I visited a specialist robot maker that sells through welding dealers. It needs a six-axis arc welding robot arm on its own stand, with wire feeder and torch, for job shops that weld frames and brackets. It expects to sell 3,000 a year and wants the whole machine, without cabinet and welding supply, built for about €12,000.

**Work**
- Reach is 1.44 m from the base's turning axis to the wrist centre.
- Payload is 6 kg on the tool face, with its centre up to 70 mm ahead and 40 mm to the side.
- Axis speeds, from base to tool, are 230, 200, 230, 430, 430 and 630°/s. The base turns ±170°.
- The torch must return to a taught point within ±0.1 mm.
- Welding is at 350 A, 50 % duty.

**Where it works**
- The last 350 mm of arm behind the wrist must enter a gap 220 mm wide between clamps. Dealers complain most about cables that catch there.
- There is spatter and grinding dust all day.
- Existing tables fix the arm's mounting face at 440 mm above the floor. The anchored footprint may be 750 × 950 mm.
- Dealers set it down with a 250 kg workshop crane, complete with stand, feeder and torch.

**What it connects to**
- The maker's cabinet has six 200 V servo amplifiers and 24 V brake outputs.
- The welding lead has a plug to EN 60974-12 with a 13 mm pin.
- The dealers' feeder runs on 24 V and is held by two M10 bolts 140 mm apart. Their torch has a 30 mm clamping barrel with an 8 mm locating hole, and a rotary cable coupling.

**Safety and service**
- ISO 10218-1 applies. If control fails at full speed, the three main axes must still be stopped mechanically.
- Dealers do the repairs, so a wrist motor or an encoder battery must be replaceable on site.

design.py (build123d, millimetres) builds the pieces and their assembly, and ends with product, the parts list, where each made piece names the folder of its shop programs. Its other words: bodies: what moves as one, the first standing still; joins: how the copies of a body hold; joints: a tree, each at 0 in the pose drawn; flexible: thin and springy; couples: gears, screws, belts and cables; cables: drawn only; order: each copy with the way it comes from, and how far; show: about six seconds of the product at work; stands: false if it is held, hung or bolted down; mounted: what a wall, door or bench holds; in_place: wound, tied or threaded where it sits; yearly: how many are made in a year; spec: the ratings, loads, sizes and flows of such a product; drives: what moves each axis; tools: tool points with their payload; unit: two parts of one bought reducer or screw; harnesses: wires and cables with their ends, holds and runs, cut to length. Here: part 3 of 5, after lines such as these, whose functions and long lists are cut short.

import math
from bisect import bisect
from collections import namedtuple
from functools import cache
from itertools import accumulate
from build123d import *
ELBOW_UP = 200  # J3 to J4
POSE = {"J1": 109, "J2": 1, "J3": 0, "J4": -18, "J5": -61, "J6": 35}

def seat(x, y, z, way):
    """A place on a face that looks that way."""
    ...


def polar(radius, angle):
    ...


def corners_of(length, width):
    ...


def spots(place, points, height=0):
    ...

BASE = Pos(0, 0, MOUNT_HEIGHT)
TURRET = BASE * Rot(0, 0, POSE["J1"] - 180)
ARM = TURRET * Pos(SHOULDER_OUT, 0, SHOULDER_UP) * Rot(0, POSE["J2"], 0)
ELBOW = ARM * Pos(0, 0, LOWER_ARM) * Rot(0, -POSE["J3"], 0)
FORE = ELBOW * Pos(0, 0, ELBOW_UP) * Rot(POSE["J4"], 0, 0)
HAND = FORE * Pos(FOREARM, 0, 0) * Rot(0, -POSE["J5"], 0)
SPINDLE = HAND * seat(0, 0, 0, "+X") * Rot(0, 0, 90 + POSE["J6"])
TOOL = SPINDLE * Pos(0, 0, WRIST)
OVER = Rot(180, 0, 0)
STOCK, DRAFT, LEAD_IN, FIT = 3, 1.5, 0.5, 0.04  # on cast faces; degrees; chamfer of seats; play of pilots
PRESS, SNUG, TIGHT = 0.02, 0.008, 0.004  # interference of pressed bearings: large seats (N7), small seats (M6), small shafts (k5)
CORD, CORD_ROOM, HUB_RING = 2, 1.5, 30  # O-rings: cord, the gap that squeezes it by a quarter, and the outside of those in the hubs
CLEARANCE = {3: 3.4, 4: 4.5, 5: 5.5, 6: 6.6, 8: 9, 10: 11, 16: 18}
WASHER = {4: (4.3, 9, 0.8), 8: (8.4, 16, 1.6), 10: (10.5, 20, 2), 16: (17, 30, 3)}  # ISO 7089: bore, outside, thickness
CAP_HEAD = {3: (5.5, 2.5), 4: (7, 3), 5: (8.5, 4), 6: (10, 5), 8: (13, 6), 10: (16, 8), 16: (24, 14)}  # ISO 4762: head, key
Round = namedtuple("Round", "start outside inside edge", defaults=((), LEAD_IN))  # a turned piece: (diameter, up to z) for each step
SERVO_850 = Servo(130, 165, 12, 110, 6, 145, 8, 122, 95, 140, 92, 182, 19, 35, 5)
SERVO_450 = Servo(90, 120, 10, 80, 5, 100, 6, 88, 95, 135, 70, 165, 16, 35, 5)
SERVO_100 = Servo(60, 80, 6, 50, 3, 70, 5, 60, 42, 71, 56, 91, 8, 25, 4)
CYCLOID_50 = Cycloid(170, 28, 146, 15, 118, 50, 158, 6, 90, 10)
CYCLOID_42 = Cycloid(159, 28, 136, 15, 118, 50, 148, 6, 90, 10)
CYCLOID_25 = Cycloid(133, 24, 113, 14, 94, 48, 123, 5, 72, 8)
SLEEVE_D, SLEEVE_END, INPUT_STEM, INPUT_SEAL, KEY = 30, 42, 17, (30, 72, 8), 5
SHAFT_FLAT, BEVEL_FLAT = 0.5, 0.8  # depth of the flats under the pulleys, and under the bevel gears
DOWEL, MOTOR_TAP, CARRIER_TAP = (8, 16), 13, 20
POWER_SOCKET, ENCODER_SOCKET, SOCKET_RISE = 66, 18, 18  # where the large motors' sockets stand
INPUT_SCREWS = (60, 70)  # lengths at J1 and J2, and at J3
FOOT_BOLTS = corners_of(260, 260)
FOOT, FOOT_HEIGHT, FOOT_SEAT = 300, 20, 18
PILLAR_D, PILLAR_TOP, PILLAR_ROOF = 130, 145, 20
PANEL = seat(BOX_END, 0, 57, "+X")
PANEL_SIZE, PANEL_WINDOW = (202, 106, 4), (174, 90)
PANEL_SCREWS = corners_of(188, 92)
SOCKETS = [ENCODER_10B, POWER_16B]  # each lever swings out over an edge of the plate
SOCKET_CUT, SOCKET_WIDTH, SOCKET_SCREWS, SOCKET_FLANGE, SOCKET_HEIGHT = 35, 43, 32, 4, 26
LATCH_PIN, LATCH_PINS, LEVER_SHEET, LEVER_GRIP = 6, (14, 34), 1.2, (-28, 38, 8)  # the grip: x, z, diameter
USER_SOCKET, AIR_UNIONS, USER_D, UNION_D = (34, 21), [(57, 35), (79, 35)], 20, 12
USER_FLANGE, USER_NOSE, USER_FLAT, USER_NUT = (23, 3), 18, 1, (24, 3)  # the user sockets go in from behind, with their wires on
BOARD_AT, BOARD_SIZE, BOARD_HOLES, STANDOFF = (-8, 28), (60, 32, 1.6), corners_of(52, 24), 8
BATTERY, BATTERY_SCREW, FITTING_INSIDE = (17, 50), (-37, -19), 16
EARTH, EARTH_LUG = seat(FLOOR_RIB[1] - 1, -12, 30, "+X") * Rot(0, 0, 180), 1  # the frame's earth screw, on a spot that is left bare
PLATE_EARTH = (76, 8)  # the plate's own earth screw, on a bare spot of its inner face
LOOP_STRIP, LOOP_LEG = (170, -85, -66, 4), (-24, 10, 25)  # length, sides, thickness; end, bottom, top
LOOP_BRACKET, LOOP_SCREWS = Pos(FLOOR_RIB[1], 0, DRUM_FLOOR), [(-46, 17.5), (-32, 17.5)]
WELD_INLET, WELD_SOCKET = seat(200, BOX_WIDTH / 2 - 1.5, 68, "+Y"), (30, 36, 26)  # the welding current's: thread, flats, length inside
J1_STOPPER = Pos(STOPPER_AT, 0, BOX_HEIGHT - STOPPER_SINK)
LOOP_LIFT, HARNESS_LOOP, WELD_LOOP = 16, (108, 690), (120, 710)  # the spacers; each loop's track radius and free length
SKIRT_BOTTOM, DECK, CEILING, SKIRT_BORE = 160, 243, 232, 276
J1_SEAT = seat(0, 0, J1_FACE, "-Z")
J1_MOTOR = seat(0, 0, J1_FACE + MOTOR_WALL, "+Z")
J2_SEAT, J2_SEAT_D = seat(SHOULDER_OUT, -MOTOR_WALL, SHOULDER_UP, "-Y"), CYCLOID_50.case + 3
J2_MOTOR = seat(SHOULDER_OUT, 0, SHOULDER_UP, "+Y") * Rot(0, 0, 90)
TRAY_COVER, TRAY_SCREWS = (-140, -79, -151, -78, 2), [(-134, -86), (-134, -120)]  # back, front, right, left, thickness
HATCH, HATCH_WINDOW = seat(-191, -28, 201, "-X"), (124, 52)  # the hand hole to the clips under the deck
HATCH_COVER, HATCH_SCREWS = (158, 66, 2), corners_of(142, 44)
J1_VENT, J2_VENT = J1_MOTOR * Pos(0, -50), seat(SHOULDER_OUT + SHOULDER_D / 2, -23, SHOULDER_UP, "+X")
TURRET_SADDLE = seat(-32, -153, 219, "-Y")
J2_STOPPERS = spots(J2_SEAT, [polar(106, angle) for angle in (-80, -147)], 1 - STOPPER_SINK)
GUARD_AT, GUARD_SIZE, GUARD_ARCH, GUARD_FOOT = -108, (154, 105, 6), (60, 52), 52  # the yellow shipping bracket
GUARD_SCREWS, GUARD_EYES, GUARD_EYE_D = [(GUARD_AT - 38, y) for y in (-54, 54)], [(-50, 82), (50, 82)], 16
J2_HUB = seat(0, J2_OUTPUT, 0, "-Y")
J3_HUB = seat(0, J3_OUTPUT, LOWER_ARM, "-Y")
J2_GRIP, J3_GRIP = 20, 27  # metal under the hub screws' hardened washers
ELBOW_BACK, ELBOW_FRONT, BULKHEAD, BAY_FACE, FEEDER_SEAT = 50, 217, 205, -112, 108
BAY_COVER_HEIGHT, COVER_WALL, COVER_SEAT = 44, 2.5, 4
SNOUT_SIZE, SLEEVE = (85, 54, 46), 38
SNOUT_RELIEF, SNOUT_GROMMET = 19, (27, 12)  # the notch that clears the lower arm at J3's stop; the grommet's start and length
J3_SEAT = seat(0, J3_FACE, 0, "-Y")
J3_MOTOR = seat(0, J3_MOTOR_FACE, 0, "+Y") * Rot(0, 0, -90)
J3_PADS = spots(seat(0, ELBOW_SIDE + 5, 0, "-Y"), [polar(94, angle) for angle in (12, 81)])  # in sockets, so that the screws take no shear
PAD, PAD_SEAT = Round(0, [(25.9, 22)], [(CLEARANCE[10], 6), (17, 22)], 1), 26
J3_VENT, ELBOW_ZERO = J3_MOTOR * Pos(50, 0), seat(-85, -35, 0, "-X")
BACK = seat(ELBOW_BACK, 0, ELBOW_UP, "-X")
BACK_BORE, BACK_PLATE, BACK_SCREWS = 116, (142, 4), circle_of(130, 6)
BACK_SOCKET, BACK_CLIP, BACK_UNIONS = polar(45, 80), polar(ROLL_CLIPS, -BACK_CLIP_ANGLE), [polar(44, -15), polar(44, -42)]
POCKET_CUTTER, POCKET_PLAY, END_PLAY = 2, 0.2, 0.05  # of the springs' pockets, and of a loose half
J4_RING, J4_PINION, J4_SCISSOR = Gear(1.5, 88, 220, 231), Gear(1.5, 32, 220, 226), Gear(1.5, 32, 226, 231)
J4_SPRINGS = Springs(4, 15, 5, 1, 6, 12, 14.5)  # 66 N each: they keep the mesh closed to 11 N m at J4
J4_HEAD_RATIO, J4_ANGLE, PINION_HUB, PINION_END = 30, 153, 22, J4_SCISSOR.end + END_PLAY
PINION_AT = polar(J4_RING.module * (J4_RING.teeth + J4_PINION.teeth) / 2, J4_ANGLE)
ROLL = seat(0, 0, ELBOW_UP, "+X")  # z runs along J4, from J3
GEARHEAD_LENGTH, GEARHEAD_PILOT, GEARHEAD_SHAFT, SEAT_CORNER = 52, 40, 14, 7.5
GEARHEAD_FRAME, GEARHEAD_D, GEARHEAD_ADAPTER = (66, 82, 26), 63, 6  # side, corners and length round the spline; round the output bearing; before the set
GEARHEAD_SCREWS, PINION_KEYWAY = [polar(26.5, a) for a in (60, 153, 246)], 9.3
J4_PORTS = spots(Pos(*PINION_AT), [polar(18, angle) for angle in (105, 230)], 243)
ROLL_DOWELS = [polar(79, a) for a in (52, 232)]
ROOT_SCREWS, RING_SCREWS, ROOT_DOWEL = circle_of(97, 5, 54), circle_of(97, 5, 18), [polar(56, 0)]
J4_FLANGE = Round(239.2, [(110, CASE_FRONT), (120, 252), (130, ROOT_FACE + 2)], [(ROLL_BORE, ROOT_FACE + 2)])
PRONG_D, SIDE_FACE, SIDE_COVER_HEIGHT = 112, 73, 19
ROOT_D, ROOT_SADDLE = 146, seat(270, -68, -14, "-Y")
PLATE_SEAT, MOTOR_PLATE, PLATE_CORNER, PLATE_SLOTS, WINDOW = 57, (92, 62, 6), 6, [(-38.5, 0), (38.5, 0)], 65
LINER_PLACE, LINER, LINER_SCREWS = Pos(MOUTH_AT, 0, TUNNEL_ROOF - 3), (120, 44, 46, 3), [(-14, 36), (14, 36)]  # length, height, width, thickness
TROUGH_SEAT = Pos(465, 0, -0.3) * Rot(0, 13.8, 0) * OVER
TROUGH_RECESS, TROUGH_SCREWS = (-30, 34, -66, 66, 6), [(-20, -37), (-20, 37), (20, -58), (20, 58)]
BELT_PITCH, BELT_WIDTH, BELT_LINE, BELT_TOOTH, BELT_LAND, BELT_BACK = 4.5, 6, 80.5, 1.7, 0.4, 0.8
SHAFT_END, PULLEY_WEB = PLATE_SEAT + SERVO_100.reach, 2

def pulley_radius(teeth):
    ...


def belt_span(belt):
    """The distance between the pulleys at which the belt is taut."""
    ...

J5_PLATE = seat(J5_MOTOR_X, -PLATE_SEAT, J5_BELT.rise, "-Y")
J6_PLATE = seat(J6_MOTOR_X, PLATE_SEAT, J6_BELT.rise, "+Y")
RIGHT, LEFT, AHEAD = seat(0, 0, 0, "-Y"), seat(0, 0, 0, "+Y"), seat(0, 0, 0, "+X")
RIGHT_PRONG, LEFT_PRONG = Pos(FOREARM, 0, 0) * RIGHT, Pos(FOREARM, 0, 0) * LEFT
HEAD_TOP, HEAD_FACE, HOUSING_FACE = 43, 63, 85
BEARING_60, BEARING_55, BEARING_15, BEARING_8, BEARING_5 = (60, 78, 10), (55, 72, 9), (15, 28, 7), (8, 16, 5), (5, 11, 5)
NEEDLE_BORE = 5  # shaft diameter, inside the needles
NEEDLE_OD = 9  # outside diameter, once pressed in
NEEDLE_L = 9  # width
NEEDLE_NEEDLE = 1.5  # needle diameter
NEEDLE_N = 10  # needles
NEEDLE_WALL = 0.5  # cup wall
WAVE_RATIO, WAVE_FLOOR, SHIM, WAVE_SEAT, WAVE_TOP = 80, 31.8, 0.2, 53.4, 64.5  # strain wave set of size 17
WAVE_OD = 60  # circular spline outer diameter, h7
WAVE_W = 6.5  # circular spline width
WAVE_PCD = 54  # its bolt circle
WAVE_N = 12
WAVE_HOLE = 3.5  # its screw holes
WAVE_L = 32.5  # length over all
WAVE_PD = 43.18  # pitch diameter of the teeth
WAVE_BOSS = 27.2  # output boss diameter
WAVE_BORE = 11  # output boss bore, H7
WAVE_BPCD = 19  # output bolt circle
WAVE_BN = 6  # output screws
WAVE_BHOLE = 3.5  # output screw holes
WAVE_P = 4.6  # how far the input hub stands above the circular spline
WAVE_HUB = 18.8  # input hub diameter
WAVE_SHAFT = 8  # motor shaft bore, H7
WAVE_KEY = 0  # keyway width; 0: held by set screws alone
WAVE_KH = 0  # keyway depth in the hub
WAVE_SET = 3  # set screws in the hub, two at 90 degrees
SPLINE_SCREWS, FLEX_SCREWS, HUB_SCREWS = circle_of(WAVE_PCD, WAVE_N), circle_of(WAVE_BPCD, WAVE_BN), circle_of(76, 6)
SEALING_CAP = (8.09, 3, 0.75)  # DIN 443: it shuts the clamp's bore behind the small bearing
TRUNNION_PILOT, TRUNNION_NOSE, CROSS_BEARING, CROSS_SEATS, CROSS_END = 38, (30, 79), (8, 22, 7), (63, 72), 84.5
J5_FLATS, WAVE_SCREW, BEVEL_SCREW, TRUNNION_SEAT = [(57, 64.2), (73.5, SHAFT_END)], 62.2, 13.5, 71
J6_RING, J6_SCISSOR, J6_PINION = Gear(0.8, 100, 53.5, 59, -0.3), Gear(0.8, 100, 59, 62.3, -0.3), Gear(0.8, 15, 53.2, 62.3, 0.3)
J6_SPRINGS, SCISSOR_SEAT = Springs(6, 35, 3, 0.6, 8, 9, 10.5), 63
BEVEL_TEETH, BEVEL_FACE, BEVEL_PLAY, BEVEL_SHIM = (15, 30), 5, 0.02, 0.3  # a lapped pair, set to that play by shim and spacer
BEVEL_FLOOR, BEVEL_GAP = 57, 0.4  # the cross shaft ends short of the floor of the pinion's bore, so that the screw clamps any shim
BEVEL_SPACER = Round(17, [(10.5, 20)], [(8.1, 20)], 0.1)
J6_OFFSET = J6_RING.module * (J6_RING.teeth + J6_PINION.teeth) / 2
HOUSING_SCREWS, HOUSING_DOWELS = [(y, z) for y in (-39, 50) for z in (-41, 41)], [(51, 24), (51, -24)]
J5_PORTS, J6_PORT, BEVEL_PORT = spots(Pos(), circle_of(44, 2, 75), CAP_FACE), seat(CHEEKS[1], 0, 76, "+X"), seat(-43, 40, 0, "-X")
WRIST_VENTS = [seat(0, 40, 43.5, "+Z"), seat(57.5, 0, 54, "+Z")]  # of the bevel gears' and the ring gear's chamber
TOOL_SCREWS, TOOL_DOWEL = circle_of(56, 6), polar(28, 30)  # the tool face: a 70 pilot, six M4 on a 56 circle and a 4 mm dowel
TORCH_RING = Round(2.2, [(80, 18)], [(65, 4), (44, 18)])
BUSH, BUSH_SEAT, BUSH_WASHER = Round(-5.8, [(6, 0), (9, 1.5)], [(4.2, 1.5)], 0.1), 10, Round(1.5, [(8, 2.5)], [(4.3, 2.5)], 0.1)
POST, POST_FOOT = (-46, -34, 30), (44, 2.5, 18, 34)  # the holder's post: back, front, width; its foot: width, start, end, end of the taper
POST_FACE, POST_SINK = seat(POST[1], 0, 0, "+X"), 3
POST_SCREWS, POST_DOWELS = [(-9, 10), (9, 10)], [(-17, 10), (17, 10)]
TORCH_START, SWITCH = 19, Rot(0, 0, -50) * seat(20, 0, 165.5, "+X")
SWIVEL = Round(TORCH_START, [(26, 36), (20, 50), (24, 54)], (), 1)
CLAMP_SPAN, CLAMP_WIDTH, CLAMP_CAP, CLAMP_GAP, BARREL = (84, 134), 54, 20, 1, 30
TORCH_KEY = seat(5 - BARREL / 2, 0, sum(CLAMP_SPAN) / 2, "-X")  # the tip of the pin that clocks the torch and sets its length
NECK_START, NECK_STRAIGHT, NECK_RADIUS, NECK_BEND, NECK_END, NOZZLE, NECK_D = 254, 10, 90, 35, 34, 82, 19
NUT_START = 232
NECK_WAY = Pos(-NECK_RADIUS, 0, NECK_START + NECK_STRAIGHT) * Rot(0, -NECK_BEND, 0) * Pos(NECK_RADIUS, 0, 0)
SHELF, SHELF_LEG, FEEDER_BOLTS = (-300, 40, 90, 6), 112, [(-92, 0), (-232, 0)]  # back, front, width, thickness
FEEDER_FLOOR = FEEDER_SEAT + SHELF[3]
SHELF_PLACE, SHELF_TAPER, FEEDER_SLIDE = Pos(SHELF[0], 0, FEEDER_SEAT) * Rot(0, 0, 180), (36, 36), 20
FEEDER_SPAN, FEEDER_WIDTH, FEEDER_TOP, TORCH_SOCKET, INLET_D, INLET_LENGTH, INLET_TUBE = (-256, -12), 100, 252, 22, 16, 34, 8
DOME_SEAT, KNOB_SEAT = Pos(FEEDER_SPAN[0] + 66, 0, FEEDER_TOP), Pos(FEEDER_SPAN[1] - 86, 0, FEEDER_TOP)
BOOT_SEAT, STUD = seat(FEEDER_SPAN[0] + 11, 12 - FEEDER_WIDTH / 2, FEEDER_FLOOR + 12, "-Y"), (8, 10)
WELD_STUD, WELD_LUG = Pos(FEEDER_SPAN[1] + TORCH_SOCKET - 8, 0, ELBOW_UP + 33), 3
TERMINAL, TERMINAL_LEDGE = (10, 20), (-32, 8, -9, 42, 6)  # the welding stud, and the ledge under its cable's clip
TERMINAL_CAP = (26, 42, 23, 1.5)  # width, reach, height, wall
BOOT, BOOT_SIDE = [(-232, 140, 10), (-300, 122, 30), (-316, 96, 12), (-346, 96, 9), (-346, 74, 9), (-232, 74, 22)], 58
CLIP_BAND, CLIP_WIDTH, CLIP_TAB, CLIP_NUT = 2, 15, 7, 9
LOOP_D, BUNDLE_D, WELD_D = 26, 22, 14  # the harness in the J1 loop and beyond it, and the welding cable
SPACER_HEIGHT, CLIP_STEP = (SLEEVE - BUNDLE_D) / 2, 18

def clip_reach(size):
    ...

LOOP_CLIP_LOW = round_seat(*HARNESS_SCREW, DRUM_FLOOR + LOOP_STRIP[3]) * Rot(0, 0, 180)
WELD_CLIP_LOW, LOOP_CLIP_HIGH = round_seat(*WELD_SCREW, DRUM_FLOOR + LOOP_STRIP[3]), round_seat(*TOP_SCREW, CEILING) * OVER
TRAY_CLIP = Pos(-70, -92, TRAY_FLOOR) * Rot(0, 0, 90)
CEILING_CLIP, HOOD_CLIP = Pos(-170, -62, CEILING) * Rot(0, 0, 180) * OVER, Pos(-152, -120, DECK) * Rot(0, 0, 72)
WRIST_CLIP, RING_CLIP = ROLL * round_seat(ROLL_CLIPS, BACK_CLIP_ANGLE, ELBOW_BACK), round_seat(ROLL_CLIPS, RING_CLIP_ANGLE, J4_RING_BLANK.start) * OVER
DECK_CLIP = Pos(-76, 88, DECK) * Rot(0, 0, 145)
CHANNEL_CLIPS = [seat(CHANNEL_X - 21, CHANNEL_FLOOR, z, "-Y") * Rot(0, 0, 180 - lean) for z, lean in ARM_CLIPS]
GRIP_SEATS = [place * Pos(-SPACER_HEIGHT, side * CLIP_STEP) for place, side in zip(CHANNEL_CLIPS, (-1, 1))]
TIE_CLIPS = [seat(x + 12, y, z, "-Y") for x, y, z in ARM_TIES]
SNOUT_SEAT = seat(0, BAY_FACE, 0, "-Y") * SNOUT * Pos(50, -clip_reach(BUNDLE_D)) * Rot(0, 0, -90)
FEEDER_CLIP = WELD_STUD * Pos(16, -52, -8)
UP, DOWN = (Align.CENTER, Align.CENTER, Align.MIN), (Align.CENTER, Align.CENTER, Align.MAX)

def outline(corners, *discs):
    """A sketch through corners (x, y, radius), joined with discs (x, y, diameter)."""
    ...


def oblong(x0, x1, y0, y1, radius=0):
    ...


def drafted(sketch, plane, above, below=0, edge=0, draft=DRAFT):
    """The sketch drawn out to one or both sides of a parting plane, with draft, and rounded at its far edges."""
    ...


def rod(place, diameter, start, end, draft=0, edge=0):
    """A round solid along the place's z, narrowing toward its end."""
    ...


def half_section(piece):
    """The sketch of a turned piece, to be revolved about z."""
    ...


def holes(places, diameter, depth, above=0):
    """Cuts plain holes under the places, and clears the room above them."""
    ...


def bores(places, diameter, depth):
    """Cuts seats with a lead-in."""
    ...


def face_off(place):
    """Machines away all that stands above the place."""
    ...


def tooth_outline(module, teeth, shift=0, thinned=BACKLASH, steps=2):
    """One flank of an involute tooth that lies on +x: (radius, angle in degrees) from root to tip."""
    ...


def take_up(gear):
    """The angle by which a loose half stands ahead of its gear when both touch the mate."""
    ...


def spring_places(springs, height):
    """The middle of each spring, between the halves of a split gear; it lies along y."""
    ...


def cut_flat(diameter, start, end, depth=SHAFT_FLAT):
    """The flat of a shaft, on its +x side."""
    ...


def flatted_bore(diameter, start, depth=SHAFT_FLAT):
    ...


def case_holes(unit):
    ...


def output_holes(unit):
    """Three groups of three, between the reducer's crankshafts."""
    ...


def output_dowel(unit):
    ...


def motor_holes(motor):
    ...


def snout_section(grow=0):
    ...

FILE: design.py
def make_torch_ring():
    with BuildPart() as ring:
        revolve(half_section(TORCH_RING), Axis.Z)
        holes(spots(Pos(), TOOL_SCREWS, BUSH_SEAT), 6.1, 10)
        holes(spots(Pos(), TOOL_SCREWS, BUSH_SEAT), 9.3, 0, 10)
        face_off(seat(POST[1], 0, 0, "-X"))
        holes(spots(POST_FACE, POST_SCREWS), 6, 0, 18)
        holes(spots(POST_FACE, POST_DOWELS), 4, 0, 7)
        holes(spots(Pos(), [TOOL_DOWEL]), 4 - PRESS, 0, 20)
    return ring.part


# ================================================================ bought units
def make_motor_stator(motor):
    """Flange on z = 0, shaft toward -z."""
    with BuildPart() as stator:
        with BuildSketch():
            Rectangle(motor.frame, motor.frame)
            Circle(motor.corner / 2, mode=Mode.INTERSECT)
        extrude(amount=motor.flange)
        extrude(motor_section(motor, 0), motor.stator)
        Cylinder(motor.pilot / 2 - FIT / 2, motor.spigot, align=DOWN)
        chamfer(stator.edges().group_by(Axis.Z)[0], LEAD_IN)
        if motor is not SERVO_100:  # the flutes and the power socket
            with BuildSketch(Plane.XY.offset(motor.flange + 6)):
                with PolarLocations(motor.body * 0.47, 8):
                    Circle(3)
            extrude(amount=motor.stator, mode=Mode.SUBTRACT)
            with Locations((0, motor.body / 2, POWER_SOCKET)):
                Box(30, 2 * SOCKET_RISE, 28)
        holes([Pos(0, 0, motor.stator)], motor.shaft + FIT, motor.stator + motor.spigot)
        holes([Pos(0, 0, motor.stator)], motor.body / 2 + 1, motor.stator - motor.flange - 2)
        holes(spots(Pos(), motor_holes(motor), motor.flange), CLEARANCE[motor.screw], motor.flange)
    return stator.part


def motor_section(motor, height):
    with BuildSketch(Plane.XY.offset(height)) as sketch:
        RegularPolygon(motor.body * 0.47, 8, major_radius=False, rotation=22.5)
        fillet(sketch.vertices(), motor.body / 8)
    return sketch.sketch


def make_motor_brake(motor):
    with BuildPart() as brake:
        extrude(motor_section(motor, motor.stator), motor.brake - motor.stator)
        chamfer(brake.edges().group_by(Axis.Z)[0], 1)
        fillet(brake.edges().group_by(Axis.Z)[-1], motor.body / 20)
        holes([Pos(0, 0, motor.brake)], motor.shaft + FIT, motor.brake)
        holes([Pos(0, 0, motor.stator)], motor.body * 0.6 + 2, 0, 9)
    return brake.part


def make_motor_encoder(motor, sockets=()):
    with BuildPart() as encoder:
        add(rod(Pos(), motor.cap, motor.brake, motor.length, 2, motor.cap / 12))
        if sockets:  # a small motor has both here
            with Locations(*sockets):
                Box(14, 10, 12, align=DOWN)
        else:
            with Locations((0, motor.cap / 2, motor.length - ENCODER_SOCKET)):
                Box(22, 2 * SOCKET_RISE - 4, 18)
        holes([Pos(0, 0, motor.brake)], motor.cap / 2 + 2, 0, 9)
    return encoder.part


def make_motor_rotor(motor):
    """Shaft with its magnets, brake disc and code disc."""
    steps = [(motor.shaft, motor.flange + 2.1), (motor.body / 2, motor.stator - 4), (motor.shaft, motor.stator + 4),
             (motor.body * 0.6, motor.stator + 8.9), (motor.shaft, motor.brake + 5), (motor.cap / 2, motor.brake + 7)]
    with BuildPart() as rotor:
        revolve(half_section(Round(-motor.reach, steps)), Axis.Z)
        if motor is SERVO_100:
            cut_flat(motor.shaft, -motor.reach, -motor.spigot - 2)
        else:
            with Locations((0, 0, 2 - motor.reach)):
                Box(motor.shaft / 2 + 2, KEY, 20, align=(Align.MIN, Align.CENTER, Align.MIN))
        holes([Pos(0, 0, -motor.reach) * OVER], motor.tap, MOTOR_TAP)
    return rotor.part


def make_reducer_case(unit):
    """Its flange seats on z = 0; the output looks along +z."""
    with BuildPart() as case:
        revolve(half_section(Round(-unit.spigot, [(unit.pilot - FIT, 0), (unit.case, unit.flange), (unit.pilot - FIT, unit.flange + 14)],
                                   [(unit.output + FIT, unit.flange + 14)], 1)), Axis.Z)
        holes(spots(Pos(), case_holes(unit), unit.flange), CLEARANCE[unit.screw], unit.flange)
    return case.part


def make_reducer_carrier(unit):
    with BuildPart() as carrier:
        revolve(half_section(Round(1 - unit.spigot, [(unit.output - FIT, unit.height)], [(SLEEVE_D + 4, 0), (INPUT_STEM + 2, unit.height)])), Axis.Z)
        holes(spots(Pos(), output_holes(unit), unit.height), unit.out_screw, CARRIER_TAP)
        holes(spots(Pos(), output_dowel(unit), unit.height), DOWEL[0], DOWEL[1] / 2)
    return carrier.part


def make_input_gear(motor, length):
    """Keyed onto the motor's shaft and drawn up by an axial screw of that length."""
    with BuildPart() as gear:
        revolve(half_section(Round(input_end(motor, length),
                                   [(INPUT_STEM + 1, input_end(motor, length) + 14), (INPUT_STEM - 1, -SLEEVE_END), (SLEEVE_D, -8)],
                                   [(CLEARANCE[motor.tap], -motor.reach), (motor.shaft, -8)])), Axis.Z)
        with Locations((0, 0, -motor.reach)):
            Box(motor.shaft / 2 + 2.3, KEY, 30, align=(Align.MIN, Align.CENTER, Align.MIN), mode=Mode.SUBTRACT)
    return gear.part


def input_end(motor, length):
    return 9 - motor.reach - length


def make_gearhead_case():
    """The motor seats on z = 0 and the output looks along +z. The square part holds the circular spline, the round one a crossed roller bearing."""
    side, corners, length = GEARHEAD_FRAME
    with BuildPart() as case:
        with BuildSketch():
            Rectangle(side, side)
            Circle(corners / 2, mode=Mode.INTERSECT)
        extrude(amount=length)
        add(make_round(0, [(GEARHEAD_D, GEARHEAD_LENGTH), (GEARHEAD_PILOT - FIT, GEARHEAD_LENGTH + 11)]))
        bores([OVER], SERVO_100.pilot, 4)
        holes([Pos()], WAVE_PD + FIT, 0, GEARHEAD_LENGTH - 2)
        holes([Pos()], 32 + FIT, 0, 2 * GEARHEAD_LENGTH)
        holes(spots(Pos(), motor_holes(SERVO_100)), SERVO_100.screw, 0, 10)
        holes(spots(Pos(), GEARHEAD_SCREWS, GEARHEAD_LENGTH), 4, 10)
    return case.part


def make_gearhead_input():
    teeth = GEARHEAD_ADAPTER + WAVE_P
    with BuildPart() as generator:
        revolve(half_section(Round(GEARHEAD_ADAPTER, [(WAVE_HUB, teeth), (0.95 * WAVE_PD, teeth + WAVE_W), (WAVE_HUB, 24)])), Axis.Z)
        extrude(flatted_bore(SERVO_100.shaft, 0), 30, mode=Mode.SUBTRACT)
    return generator.part


def make_gearhead_output():
    """The flexspline's cup, the bearing's inner ring and the keyed shaft."""
    shoulder, end = (z - BULKHEAD + GEARHEAD_LENGTH for z in (J4_PINION.start, PINION_END - 0.3))
    floor = GEARHEAD_ADAPTER + WAVE_L
    with BuildPart() as output:
        revolve(half_section(Round(GEARHEAD_ADAPTER + WAVE_P, [(0.993 * WAVE_PD, floor), (WAVE_PD, GEARHEAD_LENGTH - 2.5), (32, shoulder - 3),
                                                               (20, shoulder), (GEARHEAD_SHAFT - 0.01, end)], (), 0.3)), Axis.Z)
        holes([Pos()], 0.957 * WAVE_PD, 0, floor - 3)
        with Locations((0, 0, shoulder)):
            Box(PINION_KEYWAY - 0.3, KEY - 0.02, 10, align=(Align.MIN, Align.CENTER, Align.MIN))
        holes([Pos(0, 0, end)], 5, MOTOR_TAP)
    return output.part


def make_wave_circular_spline():
    with BuildPart() as ring:
        Cylinder(WAVE_OD / 2, WAVE_W, align=(Align.CENTER, Align.CENTER, Align.MIN))
        chamfer(ring.edges().filter_by(GeomType.CIRCLE), 0.01 * WAVE_OD)
        Hole(0.501 * WAVE_PD)
        with PolarLocations(WAVE_PCD / 2, WAVE_N):
            Hole(WAVE_HOLE / 2)
    return ring.part


def make_wave_flexspline():
    r, t = 0.4965 * WAVE_PD, 0.012 * WAVE_PD  # outside radius and wall of the cup
    low, b = WAVE_P + WAVE_W - WAVE_L, WAVE_BOSS / 2
    with BuildPart() as cup:
        with BuildSketch(Plane.XZ):
            with BuildLine():
                Polyline((0, low), (b, low), (b, low + t / 2), (r - 4 * t, low + t / 2), (r - t / 2, low + 4 * t), (r - t / 2, -t), (r, 0),
                         (r, WAVE_W),
                         (r - 1.5 * t, WAVE_W), (r - 1.5 * t, -t), (r - 1.5 * t, low + 4.5 * t), (r - 4.5 * t, low + 1.5 * t), (b, low + 1.5 * t),
                         (b, low + 7 * t), (0, low + 7 * t), close=True)
            make_face()
        revolve(axis=Axis.Z)
        Hole(WAVE_BORE / 2)
        with PolarLocations(WAVE_BPCD / 2, WAVE_BN):
            Hole(WAVE_BHOLE / 2)
    return cup.part


def make_wave_wave_generator():
    ball, mid = 0.07 * WAVE_PD, 0.41 * WAVE_PD
    up = (Align.CENTER, Align.CENTER, Align.MAX)
    with BuildPart() as plug:
        with Locations((0, 0, WAVE_W - 0.3)):
            Cylinder(0.475 * WAVE_PD, WAVE_W - 0.3, align=up)
        with BuildSketch(Plane.XY.offset(WAVE_W)):  # gap between the races, where the balls show
            Circle(mid + 0.4 * ball)
            Circle(mid - 0.4 * ball, mode=Mode.SUBTRACT)
        extrude(amount=-WAVE_W / 2, mode=Mode.SUBTRACT)
        with Locations((0, 0, WAVE_W / 2)):
            with PolarLocations(mid, 23):
                Sphere(ball / 2)
        with Locations((0, 0, WAVE_W + WAVE_P)):
            Cylinder(WAVE_HUB / 2, WAVE_W + WAVE_P, align=up)
            Hole(WAVE_SHAFT / 2)
            if WAVE_KEY:
                with Locations((0, WAVE_SHAFT / 4 + WAVE_KH / 2, 0)):
                    Box(WAVE_KEY, WAVE_SHAFT / 2 + WAVE_KH, 3 * (WAVE_W + WAVE_P), mode=Mode.SUBTRACT)
        with Locations(Location((0, -WAVE_HUB / 4, WAVE_W + WAVE_P / 2), (90, 0, 0)), Location((WAVE_HUB / 4, 0, WAVE_W + WAVE_P / 2), (0, 90, 0))):
            Cylinder(WAVE_SET / 2, WAVE_HUB / 2, mode=Mode.SUBTRACT)
    return plug.part


def make_friction_shim():
    with BuildPart() as shim:
        Cylinder(WAVE_BOSS / 2, SHIM, align=UP)
        Hole(WAVE_BORE / 2 + FIT)
        with Locations(*FLEX_SCREWS):
            Hole(WAVE_BHOLE / 2)
    return shim.part


def make_needle_cup():
    with BuildPart() as cup:
        Cylinder(NEEDLE_OD / 2, NEEDLE_L)
        fillet(cup.edges().filter_by(GeomType.CIRCLE), 0.8 * NEEDLE_WALL)  # drawn and rolled over
        Cylinder(NEEDLE_OD / 2 - NEEDLE_WALL, NEEDLE_L - 2 * NEEDLE_WALL, mode=Mode.SUBTRACT)
        Cylinder(NEEDLE_BORE / 2 + 0.2 * NEEDLE_NEEDLE, NEEDLE_L, mode=Mode.SUBTRACT)  # the lips keep the cage in
    return Pos(0, 0, NEEDLE_L / 2) * cup.part


def make_needle_needles():
    middle, room = (NEEDLE_BORE + NEEDLE_NEEDLE) / 2, NEEDLE_L - 2 * NEEDLE_WALL
    with BuildPart() as needles:
        Cylinder(middle + 0.25 * NEEDLE_NEEDLE, room - 0.2)  # the cage
        Cylinder(middle - 0.2 * NEEDLE_NEEDLE, room, mode=Mode.SUBTRACT)
        with PolarLocations(middle, NEEDLE_N):
            Cylinder(NEEDLE_NEEDLE / 2 - 0.01, room - 0.4 * NEEDLE_NEEDLE - 0.6)
    return Pos(0, 0, NEEDLE_L / 2) * needles.part


def make_o_ring(outside):
    with BuildPart() as ring:
        Torus((outside - CORD) / 2, CORD / 2)
    return ring.part


def make_outer_ring(size):
    bore, outside, width = size
    with BuildPart() as ring:
        revolve(half_section(Round(0, [(outside, width)], [(bore + (outside - bore) * 0.36 + FIT, width)], 0.3)), Axis.Z)
        holes([Pos(0, 0, width), OVER], outside - (outside - bore) * 0.3, 0.4)  # the seals lie back from the faces
    return ring.part


def make_inner_ring(size):
    bore, outside, width = size
    with BuildPart() as ring:
        revolve(half_section(Round(0, [(bore + (outside - bore) * 0.36, width)], [(bore, width)], 0.2)), Axis.Z)
    return ring.part


def make_seal(size):
    shaft, outside, width = size
    shape = [(0.98, 0), (1, 0.1), (1, 0.9), (0.98, 1), (0.72, 1), (0.72, 0.28), (0.32, 0.28), (0.36, 0.9), (0.2, 0.95), (0, 0.75), (0, 0.68),
             (0.18, 0.28), (0.18, 0)]
    with BuildPart() as seal:
        revolve(Plane.XZ * outline([((shaft + a * (outside - shaft)) / 2, b * width, 0) for a, b in shape]), Axis.Z)
    return seal.part


def pulley_rim(teeth):
    tip, low, high = pulley_radius(teeth) - BELT_LAND, BELT_LINE - BELT_WIDTH / 2 - 0.5, BELT_LINE + BELT_WIDTH / 2 + 0.5
    with BuildPart() as rim:
        revolve(half_section(Round(low - 1, [(2 * tip + 4, low), (2 * tip, high), (2 * tip + 4, high + 1)], (), 0.2)), Axis.Z)
        with BuildSketch(Plane.XY.offset(low)):
            with PolarLocations(tip, teeth):
                SlotOverall(2 * BELT_TOOTH + 0.4, 2.8)
        extrude(amount=high - low, mode=Mode.SUBTRACT)
    return rim.part


def make_pulley(teeth, hub):
    web = Pos(0, 0, SHAFT_END + PULLEY_WEB)
    with BuildPart() as pulley:
        add(pulley_rim(teeth))
        add(rod(Pos(), hub, SIDE_FACE, BELT_LINE))
        holes([web], 9, 0, 2)
        holes([web], CLEARANCE[4], PULLEY_WEB)
        holes([Pos(0, 0, J5_FLATS[1][0] + 0.5)], 8, 5)
        extrude(flatted_bore(8 + FIT / 2, SIDE_FACE), SHAFT_END - SIDE_FACE, mode=Mode.SUBTRACT)
    return pulley.part


def make_cupped_pulley(teeth, hub):
    """It reaches over the trunnion's nose, so that the belt pulls close to the outer bearing."""
    (nose, start), web = TRUNNION_NOSE, CROSS_END + PULLEY_WEB
    with BuildPart() as pulley:
        add(pulley_rim(teeth))
        holes([Pos(0, 0, start + 1)], nose + 2, 5)
        add(rod(Pos(), hub, start, web))
        holes([Pos(0, 0, web)], CLEARANCE[4], PULLEY_WEB)
        holes([Pos(0, 0, start + 0.5)], 8 + FIT / 2, 1)
        extrude(flatted_bore(8 + FIT / 2, start, BEVEL_FLAT), CROSS_END - start, mode=Mode.SUBTRACT)
    return pulley.part


def make_belt(belt):
    """Round the motor's pulley at the origin and the driven one on +x; the teeth are drawn on the free runs."""
    span, radii = belt_span(belt), [pulley_radius(belt.driver), pulley_radius(belt.driven)]
    slant = math.degrees(math.asin((radii[1] - radii[0]) / span))
    with BuildPart() as loop:
        with BuildSketch():
            for grow, mode in ((BELT_BACK, Mode.ADD), (-BELT_LAND, Mode.SUBTRACT)):
                (x0, y0), (x1, y1) = (polar(radius + grow, 90 + slant) for radius in radii)
                add(outline([(x0, y0, 0), (span + x1, y1, 0), (span + x1, -y1, 0), (x0, -y0, 0)], (0, 0, 2 * (radii[0] + grow)),
                            (span, 0, 2 * (radii[1] + grow))), mode=mode)
            with Locations(*[Rot(0, 0, side * slant) * Pos(k * BELT_PITCH, side * (radii[0] - BELT_LAND - BELT_TOOTH / 2 + 0.1)) for side in (-1, 1)
                             for k in range(3, int(span / BELT_PITCH) - 3)]):
                Rectangle(2.4, BELT_TOOTH + 0.2)
        extrude(amount=BELT_WIDTH / 2, both=True)
    return loop.part


def bevel_teeth(teeth, mate):
    """The toothed cone of a straight bevel gear of module 1, with its apex at the origin and its back toward +z."""
    cone, reach = math.atan2(teeth, mate), math.hypot(teeth, mate) / 2
    back = teeth / 2 / math.cos(cone)
    flank = tooth_outline(1, 2 * back, thinned=BEVEL_PLAY / 2, steps=5)

    def point(radius, angle, scale):
        return Vector(*polar(radius * math.cos(cone), angle / math.cos(cone)), mate / 2 - (radius - back) * math.sin(cone)) * scale

    toe, root = 1 - BEVEL_FACE / reach, flank[0][0]
    form = [(root - 0.3, flank[0][1]), *flank[-6:]]
    heel = Plane(point(back, 0, 1), z_dir=point(back, 0, 1))
    rays = [point(r, a, 1) for r, a in [*((r, -a) for r, a in form), *form[::-1]]]
    with BuildPart() as gear:
        rim = [point(root, 0, toe), point(root, 0, 1), point(root - 1, 0, 1)]
        revolve(Plane.XZ * outline([(0, rim[0].Z, 0), *((p.X, p.Z, 0) for p in rim), (0, rim[2].Z, 0)]), Axis.Z)
        with PolarLocations(0, teeth):
            add(Solid.make_loft([Wire.make_polygon([ray * (scale * reach / ray.dot(heel.z_dir)) for ray in rays]) for scale in (toe + 0.01, 0.99)],
                                ruled=True))
    return gear.part


def make_bevel_pinion():
    start, end = BEVEL_FLOOR - J6_OFFSET, CROSS_SEATS[0] - BEVEL_SHIM - J6_OFFSET
    with BuildPart() as pinion:
        add(bevel_teeth(*BEVEL_TEETH))
        add(rod(Pos(), 10.5, 15, end))
        add(rod(Pos(), 8, start - 1, 13))
        holes([Pos(0, 0, end)], CLEARANCE[3], end)
        holes([Pos(0, 0, end)], 6, 0.6)
        extrude(flatted_bore(6, start, BEVEL_FLAT), end - start, mode=Mode.SUBTRACT)
    return pinion.part


def make_bevel_wheel():
    with BuildPart() as wheel:
        add(bevel_teeth(*BEVEL_TEETH[::-1]))
        add(rod(Pos(), 15, 9, BEVEL_SPACER.start))
        extrude(flatted_bore(8 + FIT / 2, 0, BEVEL_FLAT), BEVEL_SPACER.start, mode=Mode.SUBTRACT)
        holes([seat(0, 0, BEVEL_SCREW, "+X")], 3, 0, 10)
    return wheel.part


@cache
def make_screw(thread, length):
    head, key = CAP_HEAD[thread]
    with BuildPart() as screw:
        revolve(half_section(Round(-length, [(thread, 0), (head, thread)], (), thread / 10)), Axis.Z)
        with BuildSketch(Plane.XY.offset(thread)):
            RegularPolygon(key / 2, 6, major_radius=False)
        extrude(amount=-0.55 * thread, mode=Mode.SUBTRACT)
    return screw.part


def make_button_screw(thread, length):
    head, height = 1.9 * thread, 0.55 * thread
    with BuildPart() as screw:
        with BuildSketch(Plane.XZ):
            with BuildLine():
                Polyline((0.4 * thread, height), (0, height), (0, -length), (thread / 2, -length), (thread / 2, 0), (head / 2, 0), (head / 2, 0.3))
                RadiusArc((0.4 * thread, height), (head / 2, 0.3), 1.1 * thread)
            make_face()
        revolve(axis=Axis.Z)
        with BuildSketch(Plane.XY.offset(height)):
            RegularPolygon(0.31 * thread, 6, major_radius=False)
        extrude(amount=-thread / 3, mode=Mode.SUBTRACT)
    return screw.part


def make_sealing_cap():
    diameter, height, wall = SEALING_CAP
    with BuildPart() as cap:
        add(rod(Pos(), diameter, height, 0, edge=wall))
        holes([Pos(0, 0, height)], diameter - 2 * wall, height - wall)
    return cap.part


def make_set_screw(thread, length):
    with BuildPart() as screw:
        revolve(half_section(Round(-length, [(thread, 0)], (), thread / 8)), Axis.Z)
        with BuildSketch():
            RegularPolygon(thread / 4, 6, major_radius=False)
        extrude(amount=-thread / 2, mode=Mode.SUBTRACT)
    return screw.part


def make_round(*sizes):
    """A washer, pin, pad, bush or cell."""
    with BuildPart() as part:
        revolve(half_section(Round(*sizes)), Axis.Z)
    return part.part


def make_washer(thread):
    bore, outside, thickness = WASHER[thread]
    return make_round(0, [(outside, thickness)], [(bore, thickness)], 0.1)


def make_clip(size, thread):
    """A rubber-lined P-clip: its screw at the origin, its loop toward -x."""
    with BuildPart() as clip:
        with BuildSketch(Plane.XZ):
            add(outline([(-clip_reach(size), 0, 0), (CLIP_TAB, 0, 0), (CLIP_TAB, CLIP_BAND, 0), (-clip_reach(size), CLIP_BAND, 0)],
                        (-clip_reach(size), size / 2 + CLIP_BAND, size + 2 * CLIP_BAND)))
            with Locations((-clip_reach(size), size / 2 + CLIP_BAND)):
                Circle(size / 2, mode=Mode.SUBTRACT)
        extrude(amount=CLIP_WIDTH / 2, both=True)
        holes([Pos()], CLEARANCE[thread], 0, CLIP_BAND)
    return clip.part


def make_nut_clip(size, thread):
    with BuildPart() as clip:
        add(make_clip(size, thread))
        add(make_round(CLIP_BAND, [(10, CLIP_NUT)], [(thread, CLIP_NUT)]))
    return clip.part


def make_hexagon_fitting(thread, flats, height, inside, nose=None):
    """Screws into a plate whose face is z = 0."""
    with BuildPart() as fitting:
        with BuildSketch():
            RegularPolygon(flats / 2, 6, major_radius=False)
        extrude(amount=height)
        Cylinder(thread / 2, inside, align=DOWN)
        if nose:
            add(rod(Pos(), nose[0], height, nose[1], edge=1))
    return fitting.part


def make_air_union():
    with BuildPart() as union:
        add(make_hexagon_fitting(UNION_D, 14, 5, FITTING_INSIDE, (12, 16)))
        Hole(2)
    return union.part


def make_grease_inlet():
    with BuildPart() as inlet:
        add(make_hexagon_fitting(UNION_D, 14, 5, FITTING_INSIDE))
        add(make_round(5, [(5, 10), (6.5, 14)], (), 1))
        Hole(1)
    return inlet.part


def make_grease_union():
    with BuildPart() as union:
        add(make_hexagon_fitting(6, 12, 5, 6, (11, FITTING_INSIDE)))
        Hole(1.75)
    return union.part


def make_snout_grommet():
    """Fills the cover's snout round the harness."""
    with BuildPart() as grommet:
        with BuildSketch(Plane.YZ.offset(SNOUT_GROMMET[0])):
            add(snout_section(0.3))
            with Locations((0, SLEEVE / 2 + CLIP_BAND)):
                Circle(SLEEVE / 2, mode=Mode.SUBTRACT)
        extrude(amount=SNOUT_GROMMET[1])
    return grommet.part


def make_conduit_inlet():
    with BuildPart() as inlet:
        add(make_hexagon_fitting(INLET_D, 22, 8, SHELF[3], (16, INLET_LENGTH)))
        Cylinder(INLET_TUBE / 2, FEEDER_SPAN[0] - SHELF[0] + SHELF[3] + FEEDER_SLIDE / 2 + 2, align=DOWN)
        Hole(1.5)
    return inlet.part


def make_user_socket():
    """The plate's outer face is z = 0; a flat keeps it from turning."""
    (flange, height), plate = USER_FLANGE, PANEL_SIZE[2]
    with BuildPart() as socket:
        add(make_round(-FITTING_INSIDE, [(USER_D, -plate - height), (flange, -plate), (USER_D, USER_NOSE)]))
        cut_flat(USER_D, -plate, USER_NOSE, USER_FLAT)
    return socket.part


def make_socket_nut():
    with BuildPart() as nut:
        with BuildSketch():
            RegularPolygon(USER_NUT[0] / 2, 6, major_radius=False)
            Circle(USER_D / 2, mode=Mode.SUBTRACT)
        extrude(amount=USER_NUT[1])
    return nut.part


def make_weld_socket():
    thread, flats, inside = WELD_SOCKET
    with BuildPart() as socket:
        add(make_hexagon_fitting(thread, flats, 6, inside, (32, 22)))
        holes([Pos(0, 0, 22)], 13, 20)  # takes the 13 mm pin of a welding plug to EN 60974-12
    return socket.part


def make_standoff():
    with BuildPart() as standoff:
        add(make_hexagon_fitting(3, 5.5, STANDOFF, PANEL_SIZE[2]))
        holes([Pos(0, 0, STANDOFF)], 3, 6)
    return standoff.part


def make_socket_housing(socket):
    with BuildPart() as housing:
        with BuildSketch():
            RectangleRounded(SOCKET_WIDTH, socket.flange, 3)
        extrude(amount=SOCKET_FLANGE)
        with BuildSketch():
            RectangleRounded(SOCKET_WIDTH, socket.hood, 5)
        extrude(amount=SOCKET_HEIGHT)
        Box(SOCKET_CUT - 3, socket.cut - 6, FITTING_INSIDE, align=DOWN)
        holes(spots(Pos(), corners_of(SOCKET_SCREWS, socket.screws)), CLEARANCE[4], 0, SOCKET_FLANGE)
        with Locations((0, 0, LATCH_PINS[0])):  # the lever's pivots
            Cylinder(LATCH_PIN / 2, socket.hood + 8, rotation=(90, 0, 0))
    return housing.part


def make_socket_hood(socket):
    with BuildPart() as hood:
        add(drafted(oblong(-SOCKET_WIDTH / 2, SOCKET_WIDTH / 2, -socket.hood / 2, socket.hood / 2, 9), Plane.XY.offset(SOCKET_HEIGHT), 44,
                    edge=4, draft=3))
        with Locations((0, 0, SOCKET_HEIGHT + 44)):
            add(make_hexagon_fitting(20, 27, 7, 2, (24, 22)))
        with Locations((0, 0, LATCH_PINS[1])):  # the pins for the latch
            Cylinder(LATCH_PIN / 2, socket.hood + 8, rotation=(90, 0, 0))
    return hood.part


def make_socket_lever(socket):
    """The stirrup that draws the hood down, shut: two hooked cheeks and a grip."""
    (x, z, grip), (pivot, pin), half = LEVER_GRIP, LATCH_PINS, socket.hood / 2 + 0.2
    with BuildSketch() as cheek:
        add(outline([(7, pivot - 7, 6), (7, pin + 8, 3), (x - 5, z + 5, 4), (x - 5, z - 6, 4), (-6, pivot - 7, 6)]))
        with Locations((0, pivot)):
            Circle(LATCH_PIN / 2, mode=Mode.SUBTRACT)
        with Locations((5, pin)):
            SlotCenterToCenter(10, LATCH_PIN, mode=Mode.SUBTRACT)
    with BuildPart() as lever:
        for side in (-1, 1):
            extrude(Plane.XZ.offset(side * half) * cheek.sketch, side * LEVER_SHEET)
        add(rod(seat(x, 0, z, "+Y"), grip, -half, half))
    return lever.part


def make_feeder():
    (back, front), half = FEEDER_SPAN, FEEDER_WIDTH / 2
    with BuildPart() as feeder:
        extrude(Plane.XZ * outline([(back, FEEDER_FLOOR, 0), (front - 60, FEEDER_FLOOR, 0), (front - 40, ELBOW_UP - 34, 12),
                                    (front, ELBOW_UP - 30, 8), (front, ELBOW_UP + 40, 8), (front - 60, FEEDER_TOP, 20), (back, FEEDER_TOP, 30)]),
                half - 12, both=True)
        fillet(feeder.faces().filter_by(Plane.XZ).edges().filter_by_position(Axis.Z, FEEDER_FLOOR + 1, 300), 6)
        add(drafted(oblong(back + 18, back + 128, FEEDER_FLOOR + 10, FEEDER_TOP - 4, 24), Plane.XZ, half + 10,
                    edge=12))  # the lid over the four rolls
        add(drafted(oblong(front - 96, front - 44, FEEDER_FLOOR + 30, FEEDER_TOP - 14, 10), Plane.XZ, half, edge=5))  # the gas valve
        add(rod(seat(back + 76, 0, ELBOW_UP - 22, "+Y"), 84, 0, half + 55, edge=10))  # the feed motor
        add([rod(WELD_STUD, 15, -21, 0), rod(WELD_STUD, TERMINAL[0], 0, TERMINAL[1])])
        extrude(FEEDER_CLIP * oblong(*TERMINAL_LEDGE[:4], 4), -TERMINAL_LEDGE[4])
        holes([FEEDER_CLIP], 6, TERMINAL_LEDGE[4])
        add(rod(ROLL, 34, front, front + TORCH_SOCKET, edge=2))
        holes([place * OVER for place in spots(Pos(), FEEDER_BOLTS, FEEDER_FLOOR)], 10, 26)
        holes([seat(back, 0, ELBOW_UP, "-X")], INLET_TUBE + 1, FEEDER_SLIDE + 4)
        holes([DOME_SEAT, KNOB_SEAT, BOOT_SEAT], STUD[0], STUD[1] + 4)
    return feeder.part


def make_terminal_nut():
    with BuildPart() as nut:
        with BuildSketch():
            RegularPolygon(16 / 2, 6, major_radius=False)
        extrude(amount=8.4)
        add(make_round(0, [(18.6, 8.4)], [(TERMINAL[0], 8.4)], 1), mode=Mode.INTERSECT)
    return nut.part


def make_terminal_cap():
    """Pushed onto the stud's tip; it covers nut and lug."""
    width, reach, height, wall = TERMINAL_CAP
    with BuildPart() as cap:
        for inset, mode in ((0, Mode.ADD), (wall, Mode.SUBTRACT)):
            half = width / 2 - inset
            add(drafted(outline([(-half, 0, 0), (-half, -reach - 4 * inset, 0), (half, -reach - 4 * inset, 0), (half, 0, 0)], (0, 0, 2 * half)),
                        Plane.XY, height - inset, draft=1), mode=mode)
        add(make_round(TERMINAL[1] - 5, [(14, height - 1)], [(TERMINAL[0] - 0.3, height - 1)]))
    return cap.part


def make_feeder_dome():
    with BuildPart() as dome:
        add(rod(DOME_SEAT, 62, 0, 18, 10, 16))
        add(rod(DOME_SEAT, STUD[0], -STUD[1], 0))
    return dome.part


def make_feeder_knob():
    with BuildPart() as knob:
        with Locations(KNOB_SEAT):
            add(make_round(-STUD[1], [(STUD[0], 0), (28, 16), (17, 30), (21, 38)], (), 1.5))
    return knob.part


def make_feeder_boot():
    """The guard at the feeder's rear corner."""
    with BuildPart() as boot:
        add(drafted(outline(BOOT), Plane.XZ.offset(BOOT_SIDE), 11, 11, edge=7))
        add(rod(BOOT_SEAT, 12, 0, 20))
        add(rod(BOOT_SEAT, STUD[0], -STUD[1], 0))
    return boot.part


def make_torch_swivel():
    """The torch's rotary coupling for current, gas and the sensor's contact: the cable holds it still while J6 turns the torch."""
    with BuildPart() as swivel:
        revolve(half_section(SWIVEL), Axis.Z)
    return swivel.part


def make_torch_body():
    (_, collar), (stem, shoulder), (head, depth) = SWIVEL.outside
    with BuildPart() as torch:
        revolve(half_section(Round(collar + END_PLAY, [(34, 56), (40, CLAMP_SPAN[0] - 0.2), (BARREL, CLAMP_SPAN[1] + 0.2), (46, CLAMP_SPAN[1] + 11)], (),
                                   3)), Axis.Z)
        holes([Pos(0, 0, depth + END_PLAY)], stem + FIT, depth)
        holes([Pos(0, 0, depth + END_PLAY)], head + 1, depth - shoulder + 2 * END_PLAY)
        holes([TORCH_KEY], DOWEL[0] + 0.02, 0.5, 6)
    return torch.part


def make_shock_sensor():
    with BuildPart() as sensor:
        revolve(half_section(Round(CLAMP_SPAN[1] + 11, [(40, 190), (46, 204), (36, 210), (44, 220), (30, NUT_START)], (), 2)), Axis.Z)
    return sensor.part

def make_sensor_switch():
    with BuildPart() as switch:
        add(drafted(oblong(-12, 12, -18, 18, 5), Plane(SWITCH), 18, edge=3, draft=4))
    return switch.part


def make_neck_nut():
    with BuildPart() as nut:
        with BuildSketch(Plane.XY.offset(NUT_START)):
            RegularPolygon(32 / 2, 6, major_radius=False)
        extrude(amount=NECK_START - NUT_START)
        chamfer(nut.faces().filter_by(Plane.XY).edges(), 1.5)
    return nut.part


def make_torch_neck():
    with BuildPart() as neck:
        add(rod(Pos(), NECK_D, NECK_START, NECK_START + NECK_STRAIGHT))
        revolve(neck.faces().sort_by(Axis.Z)[-1], Axis((-NECK_RADIUS, 0, NECK_START + NECK_STRAIGHT), (0, -1, 0)), NECK_BEND)
        add(rod(NECK_WAY, NECK_D, 0, NECK_END))
    return neck.part


def make_nozzle():
    with BuildPart() as nozzle:
        add(rod(Pos(), NECK_D + 1, NECK_END, NECK_END + NOZZLE, 1.2, 1))
        holes([Pos(0, 0, NECK_END + NOZZLE)], 13, 30)
        add(rod(Pos(), 7, NECK_END, NECK_END + NOZZLE - 2))  # the contact tip
    return nozzle.part


# ================================================================ where the pieces stand
def at(place, x=0, y=0, z=0):
    return [round(v, 3) for v in (place * Pos(x, y, z)).position]


def way(place, x=0, y=0, z=0):
    return [round(v, 6) for v in (place * Pos(x, y, z)).position - place.position]


def lifted(place, height):
    return place * Pos(0, 0, height)


def in_mesh(phase, gear, mate, direction):
    """How far the mate is turned so that its teeth fall into those of the gear."""
    pitch = 360 / mate.teeth
    return (direction + 180 + pitch - (phase - direction) * gear.teeth / mate.teeth) % pitch - pitch / 2


S_CASE, S_MOTOR = TURRET * J1_SEAT, TURRET * J1_MOTOR
L_CASE, L_MOTOR, L_CARRIER = TURRET * J2_SEAT, TURRET * J2_MOTOR, lifted(ARM * J2_HUB, -CYCLOID_50.height)
U_CASE, U_MOTOR, U_CARRIER = ELBOW * J3_SEAT, ELBOW * J3_MOTOR, lifted(ARM * J3_HUB, -CYCLOID_25.height)
R_FIXED, R_TURNING = ELBOW * ROLL, FORE * AHEAD
R_PINION = R_FIXED * Pos(*PINION_AT) * Rot(0, 0, in_mesh(POSE["J4"], J4_RING, J4_PINION, J4_ANGLE) - take_up(J4_PINION) / 2)
R_SCISSOR, T_SCISSOR = R_PINION * Rot(0, 0, take_up(J4_PINION)), SPINDLE * Rot(0, 0, take_up(J6_RING))
R_COILS, T_COILS = ([frame * Rot(0, 0, take_up(gear) / 2) * place * seat(0, -springs.fitted / 2, 0, "+Y") for place in spring_places(springs, gear.end)]
                    for frame, gear, springs in ((R_PINION, J4_PINION, J4_SPRINGS), (SPINDLE, J6_RING, J6_SPRINGS)))
R_HEAD = R_FIXED * Pos(*PINION_AT, BULKHEAD - GEARHEAD_LENGTH)
R_MOTOR, B_MOTOR, T_MOTOR = R_HEAD * OVER, FORE * J5_PLATE * OVER, FORE * J6_PLATE * OVER
B_FIXED, B_TURNING, T_PRONG, T_CHEEK, HEAD = FORE * RIGHT_PRONG, HAND * RIGHT, FORE * LEFT_PRONG, HAND * LEFT, HAND * AHEAD
B_DRIVER, T_DRIVER = (lifted(FORE * plate, -PLATE_SEAT) for plate in (J5_PLATE, J6_PLATE))
SHAFT_PHASE = in_mesh(90 + POSE["J6"] + take_up(J6_RING) / 2, J6_RING, J6_PINION, 0)
T_SHAFT = HEAD * Pos(J6_OFFSET, 0) * Rot(0, 0, SHAFT_PHASE)
T_CROSS = T_CHEEK * Rot(0, 0, (180 - SHAFT_PHASE * BEVEL_TEETH[1]) / BEVEL_TEETH[0])
PANEL_IN, PANEL_OUT = BASE * PANEL, lifted(BASE * PANEL, PANEL_SIZE[2])
BOARD = PANEL_IN * Pos(*BOARD_AT, -STANDOFF) * OVER
BACK_OUT, BAY_SEAT = lifted(ELBOW * BACK, BACK_PLATE[1]), ELBOW * seat(0, BAY_FACE, 0, "-Y")
RIGHT_SIDE, LEFT_SIDE = FORE * seat(0, -SIDE_FACE, 0, "-Y"), FORE * seat(0, SIDE_FACE, 0, "+Y")
INLET = ELBOW * seat(SHELF[0] - SHELF[3], 0, ELBOW_UP, "-X")
PADS, STOPPERS = [ELBOW * place for place in J3_PADS], [BASE * J1_STOPPER, *(TURRET * place for place in J2_STOPPERS)]
USER_SOCKETS, PANEL_EARTH = [PANEL_OUT * Pos(*USER_SOCKET), BACK_OUT * Pos(*BACK_SOCKET)], PANEL_IN * Pos(*PLATE_EARTH) * OVER
GRIPS = [lifted(place, SPACER_HEIGHT) for place in (ARM * GRIP_SEATS[0], ARM * GRIP_SEATS[1], ELBOW * SNOUT_SEAT)]
LOOP_GRIPS = [lifted(BASE * LOOP_CLIP_LOW, LOOP_LIFT), lifted(TURRET * LOOP_CLIP_HIGH, CLIP_BAND + LOOP_LIFT)]
CARRIERS = [(S_CASE, CYCLOID_42), (L_CARRIER, CYCLOID_50), (U_CARRIER, CYCLOID_25)]
HUB_DOWELS = [spots(place, output_dowel(unit), unit.height - DOWEL[1] / 2)[0] for place, unit in CARRIERS]
CROSS_BEARINGS = [lifted(T_CHEEK, z) for z in CROSS_SEATS]
FLANGE_BEARINGS = [lifted(HEAD, HOUSING_FACE - k * BEARING_60[2]) for k in (2, 1)]
SMALL_DOWELS = [*spots(R_FIXED, ROLL_DOWELS, ELBOW_FRONT - 6), *spots(HEAD, HOUSING_DOWELS, HEAD_FACE - 6),
                *spots(R_TURNING, ROOT_DOWEL, J4_FLANGE.outside[-1][1] - 6), *spots(TOOL * POST_FACE, POST_DOWELS, -6)]
PLATE_WASHERS = [place for plate in (J5_PLATE, J6_PLATE) for place in spots(FORE * plate, PLATE_SLOTS, MOTOR_PLATE[2])]
J2_WASHERS, J3_WASHERS = spots(ARM * J2_HUB, output_holes(CYCLOID_50), J2_GRIP), spots(ARM * J3_HUB, output_holes(CYCLOID_25), J3_GRIP)
BUTTON_SCREWS = [lifted(T_CROSS, CROSS_END + PULLEY_WEB), TURRET * TURRET_SADDLE, FORE * ROOT_SADDLE,
                 *spots(FORE * LINER_PLACE * AHEAD, LINER_SCREWS, LINER[3]),
                 *spots(FORE * TROUGH_SEAT, TROUGH_SCREWS, COVER_WALL)]

Clip = namedtuple("Clip", "body size place screw kind", defaults=((6, 10), "Clip"))
CLIPS = {
    "loop low": Clip("base", LOOP_D, LOOP_GRIPS[0], (6, 25)),
    "loop high": Clip("turret", LOOP_D, LOOP_GRIPS[1], (6, 40), "Nut clip"),  # held up through the hatch, and screwed from the deck
    "ceiling": Clip("turret", BUNDLE_D, TURRET * CEILING_CLIP, (6, 20), "Nut clip"),
    "tray": Clip("turret", SLEEVE, TURRET * TRAY_CLIP),
    "arm low": Clip("lower arm", SLEEVE, ARM * CHANNEL_CLIPS[0]),
    "arm high": Clip("lower arm", SLEEVE, ARM * CHANNEL_CLIPS[1]),
    "grip low": Clip("lower arm", BUNDLE_D, GRIPS[0], (6, 20)),
    "grip high": Clip("lower arm", BUNDLE_D, GRIPS[1], (6, 20)),
    "snout": Clip("elbow", BUNDLE_D, GRIPS[2], (6, 20)),
    "battery": Clip("base", BATTERY[0], PANEL_IN * Pos(*BATTERY_SCREW) * OVER * Rot(0, 0, 180), (4, 6)),
    "wrist": Clip("elbow", 10, ELBOW * WRIST_CLIP, (4, 6)),
    "ring": Clip("forearm", 10, R_TURNING * RING_CLIP, (4, 8)),
    "deck": Clip("turret", 13, TURRET * DECK_CLIP),
    "weld loop low": Clip("base", WELD_D, BASE * WELD_CLIP_LOW, (6, 6)),
    "weld loop high": Clip("turret", WELD_D, TURRET * LOOP_CLIP_HIGH),  # on the screw of "loop high"
    "hood": Clip("turret", WELD_D, TURRET * HOOD_CLIP),
    "weld low": Clip("lower arm", WELD_D, ARM * TIE_CLIPS[0], (6, 8)),
    "weld high": Clip("lower arm", WELD_D, ARM * TIE_CLIPS[1], (6, 8)),
    "weld end": Clip("elbow", WELD_D, ELBOW * FEEDER_CLIP, (6, 8)),
}
CELL = CLIPS["battery"].place * seat(-clip_reach(BATTERY[0]), BATTERY[1] / 2, BATTERY[0] / 2 + CLIP_BAND, "+Y")

PLUGS = {  # each grease chamber's inlet and vent
    "J1 vent": ("turret", [TURRET * J1_VENT]),
    "J2 vent": ("turret", [TURRET * J2_VENT]),
    "hubs": ("lower arm", [lifted(ARM * J2_HUB, J2_GRIP + 6), lifted(ARM * J3_HUB, J3_GRIP + 6)]),
    "J3 vent": ("elbow", [ELBOW * J3_VENT]),
    "J4": ("elbow", [R_FIXED * place for place in J4_PORTS]),
    "J5": ("forearm", [B_FIXED * place for place in J5_PORTS]),
    "bevel": ("wrist", [HAND * BEVEL_PORT]),
    "wrist vents": ("wrist", [HAND * place for place in WRIST_VENTS]),
    "J6": ("wrist", [HEAD * J6_PORT]),
}

# Screws are of class 12.9 and go in with thread locker. Plugs, covers and the faces that close a grease chamber get sealant.
Screws = namedtuple("Screws", "body thread length places")
SCREWS = {
    "foot": Screws("base", 16, 40, spots(BASE, FOOT_BOLTS, FOOT_SEAT + 3)),
    "plate earth": Screws("base", 4, 6, [lifted(PANEL_EARTH, EARTH_LUG)]),
    "earth": Screws("base", 6, 10, [lifted(BASE * EARTH, EARTH_LUG)]),
    "loop bracket": Screws("base", 5, 12, spots(BASE * LOOP_BRACKET * AHEAD, LOOP_SCREWS, LOOP_STRIP[3])),
    "panel": Screws("base", 5, 12, spots(PANEL_OUT, PANEL_SCREWS)),
    "sockets": Screws("base", 4, 8, [place for socket in SOCKETS
                                     for place in spots(PANEL_OUT * socket.place, corners_of(SOCKET_SCREWS, socket.screws), SOCKET_FLANGE)]),
    "board": Screws("base", 3, 6, spots(BOARD, BOARD_HOLES, BOARD_SIZE[2])),
    "J1 output": Screws("base", 10, 35, spots(S_CASE, output_holes(CYCLOID_42), CYCLOID_42.height + PILLAR_ROOF)),
    "J1 case": Screws("turret", 6, 40, spots(S_CASE, case_holes(CYCLOID_42), CYCLOID_42.flange)),
    "J1 motor": Screws("turret", 6, 20, spots(S_MOTOR, motor_holes(SERVO_450), SERVO_450.flange)),
    "J1 input": Screws("J1 rotor", 5, INPUT_SCREWS[0], [lifted(S_MOTOR, input_end(SERVO_450, INPUT_SCREWS[0])) * OVER]),
    "bracket": Screws("turret", 8, 16, spots(TURRET, GUARD_SCREWS, DECK + GUARD_SIZE[2])),
    "hatch": Screws("turret", 5, 10, spots(TURRET * HATCH, HATCH_SCREWS, HATCH_COVER[2])),
    "tray cover": Screws("turret", 4, 10, spots(TURRET, TRAY_SCREWS, DECK + TRAY_COVER[4])),
    "J3 pads": Screws("elbow", 10, 20, [lifted(place, PAD.inside[0][1]) for place in PADS]),
    "J2 case": Screws("turret", 6, 40, spots(L_CASE, case_holes(CYCLOID_50), CYCLOID_50.flange)),
    "J2 motor": Screws("turret", 8, 25, spots(L_MOTOR, motor_holes(SERVO_850), SERVO_850.flange)),
    "J2 input": Screws("J2 rotor", 5, INPUT_SCREWS[0], [lifted(L_MOTOR, input_end(SERVO_850, INPUT_SCREWS[0])) * OVER]),
    "J2 output": Screws("lower arm", 10, 35, [lifted(place, WASHER[10][2]) for place in J2_WASHERS]),
    "J3 output": Screws("lower arm", 8, 40, [lifted(place, WASHER[8][2]) for place in J3_WASHERS]),
    "J3 case": Screws("elbow", 5, 35, spots(U_CASE, case_holes(CYCLOID_25), CYCLOID_25.flange)),
    "J3 motor": Screws("elbow", 6, 20, spots(U_MOTOR, motor_holes(SERVO_450), SERVO_450.flange)),
    "J3 input": Screws("J3 rotor", 5, INPUT_SCREWS[1], [lifted(U_MOTOR, input_end(SERVO_450, INPUT_SCREWS[1])) * OVER]),
    "J4 motor": Screws("elbow", 5, 12, spots(R_MOTOR, motor_holes(SERVO_100), SERVO_100.flange)),
    "gearhead": Screws("elbow", 4, 12, spots(R_FIXED * Pos(*PINION_AT), GEARHEAD_SCREWS, ELBOW_FRONT - 5)),
    "J4 pinion": Screws("J4 pinion", 5, 12, [lifted(R_PINION, PINION_END + 1.2)]),
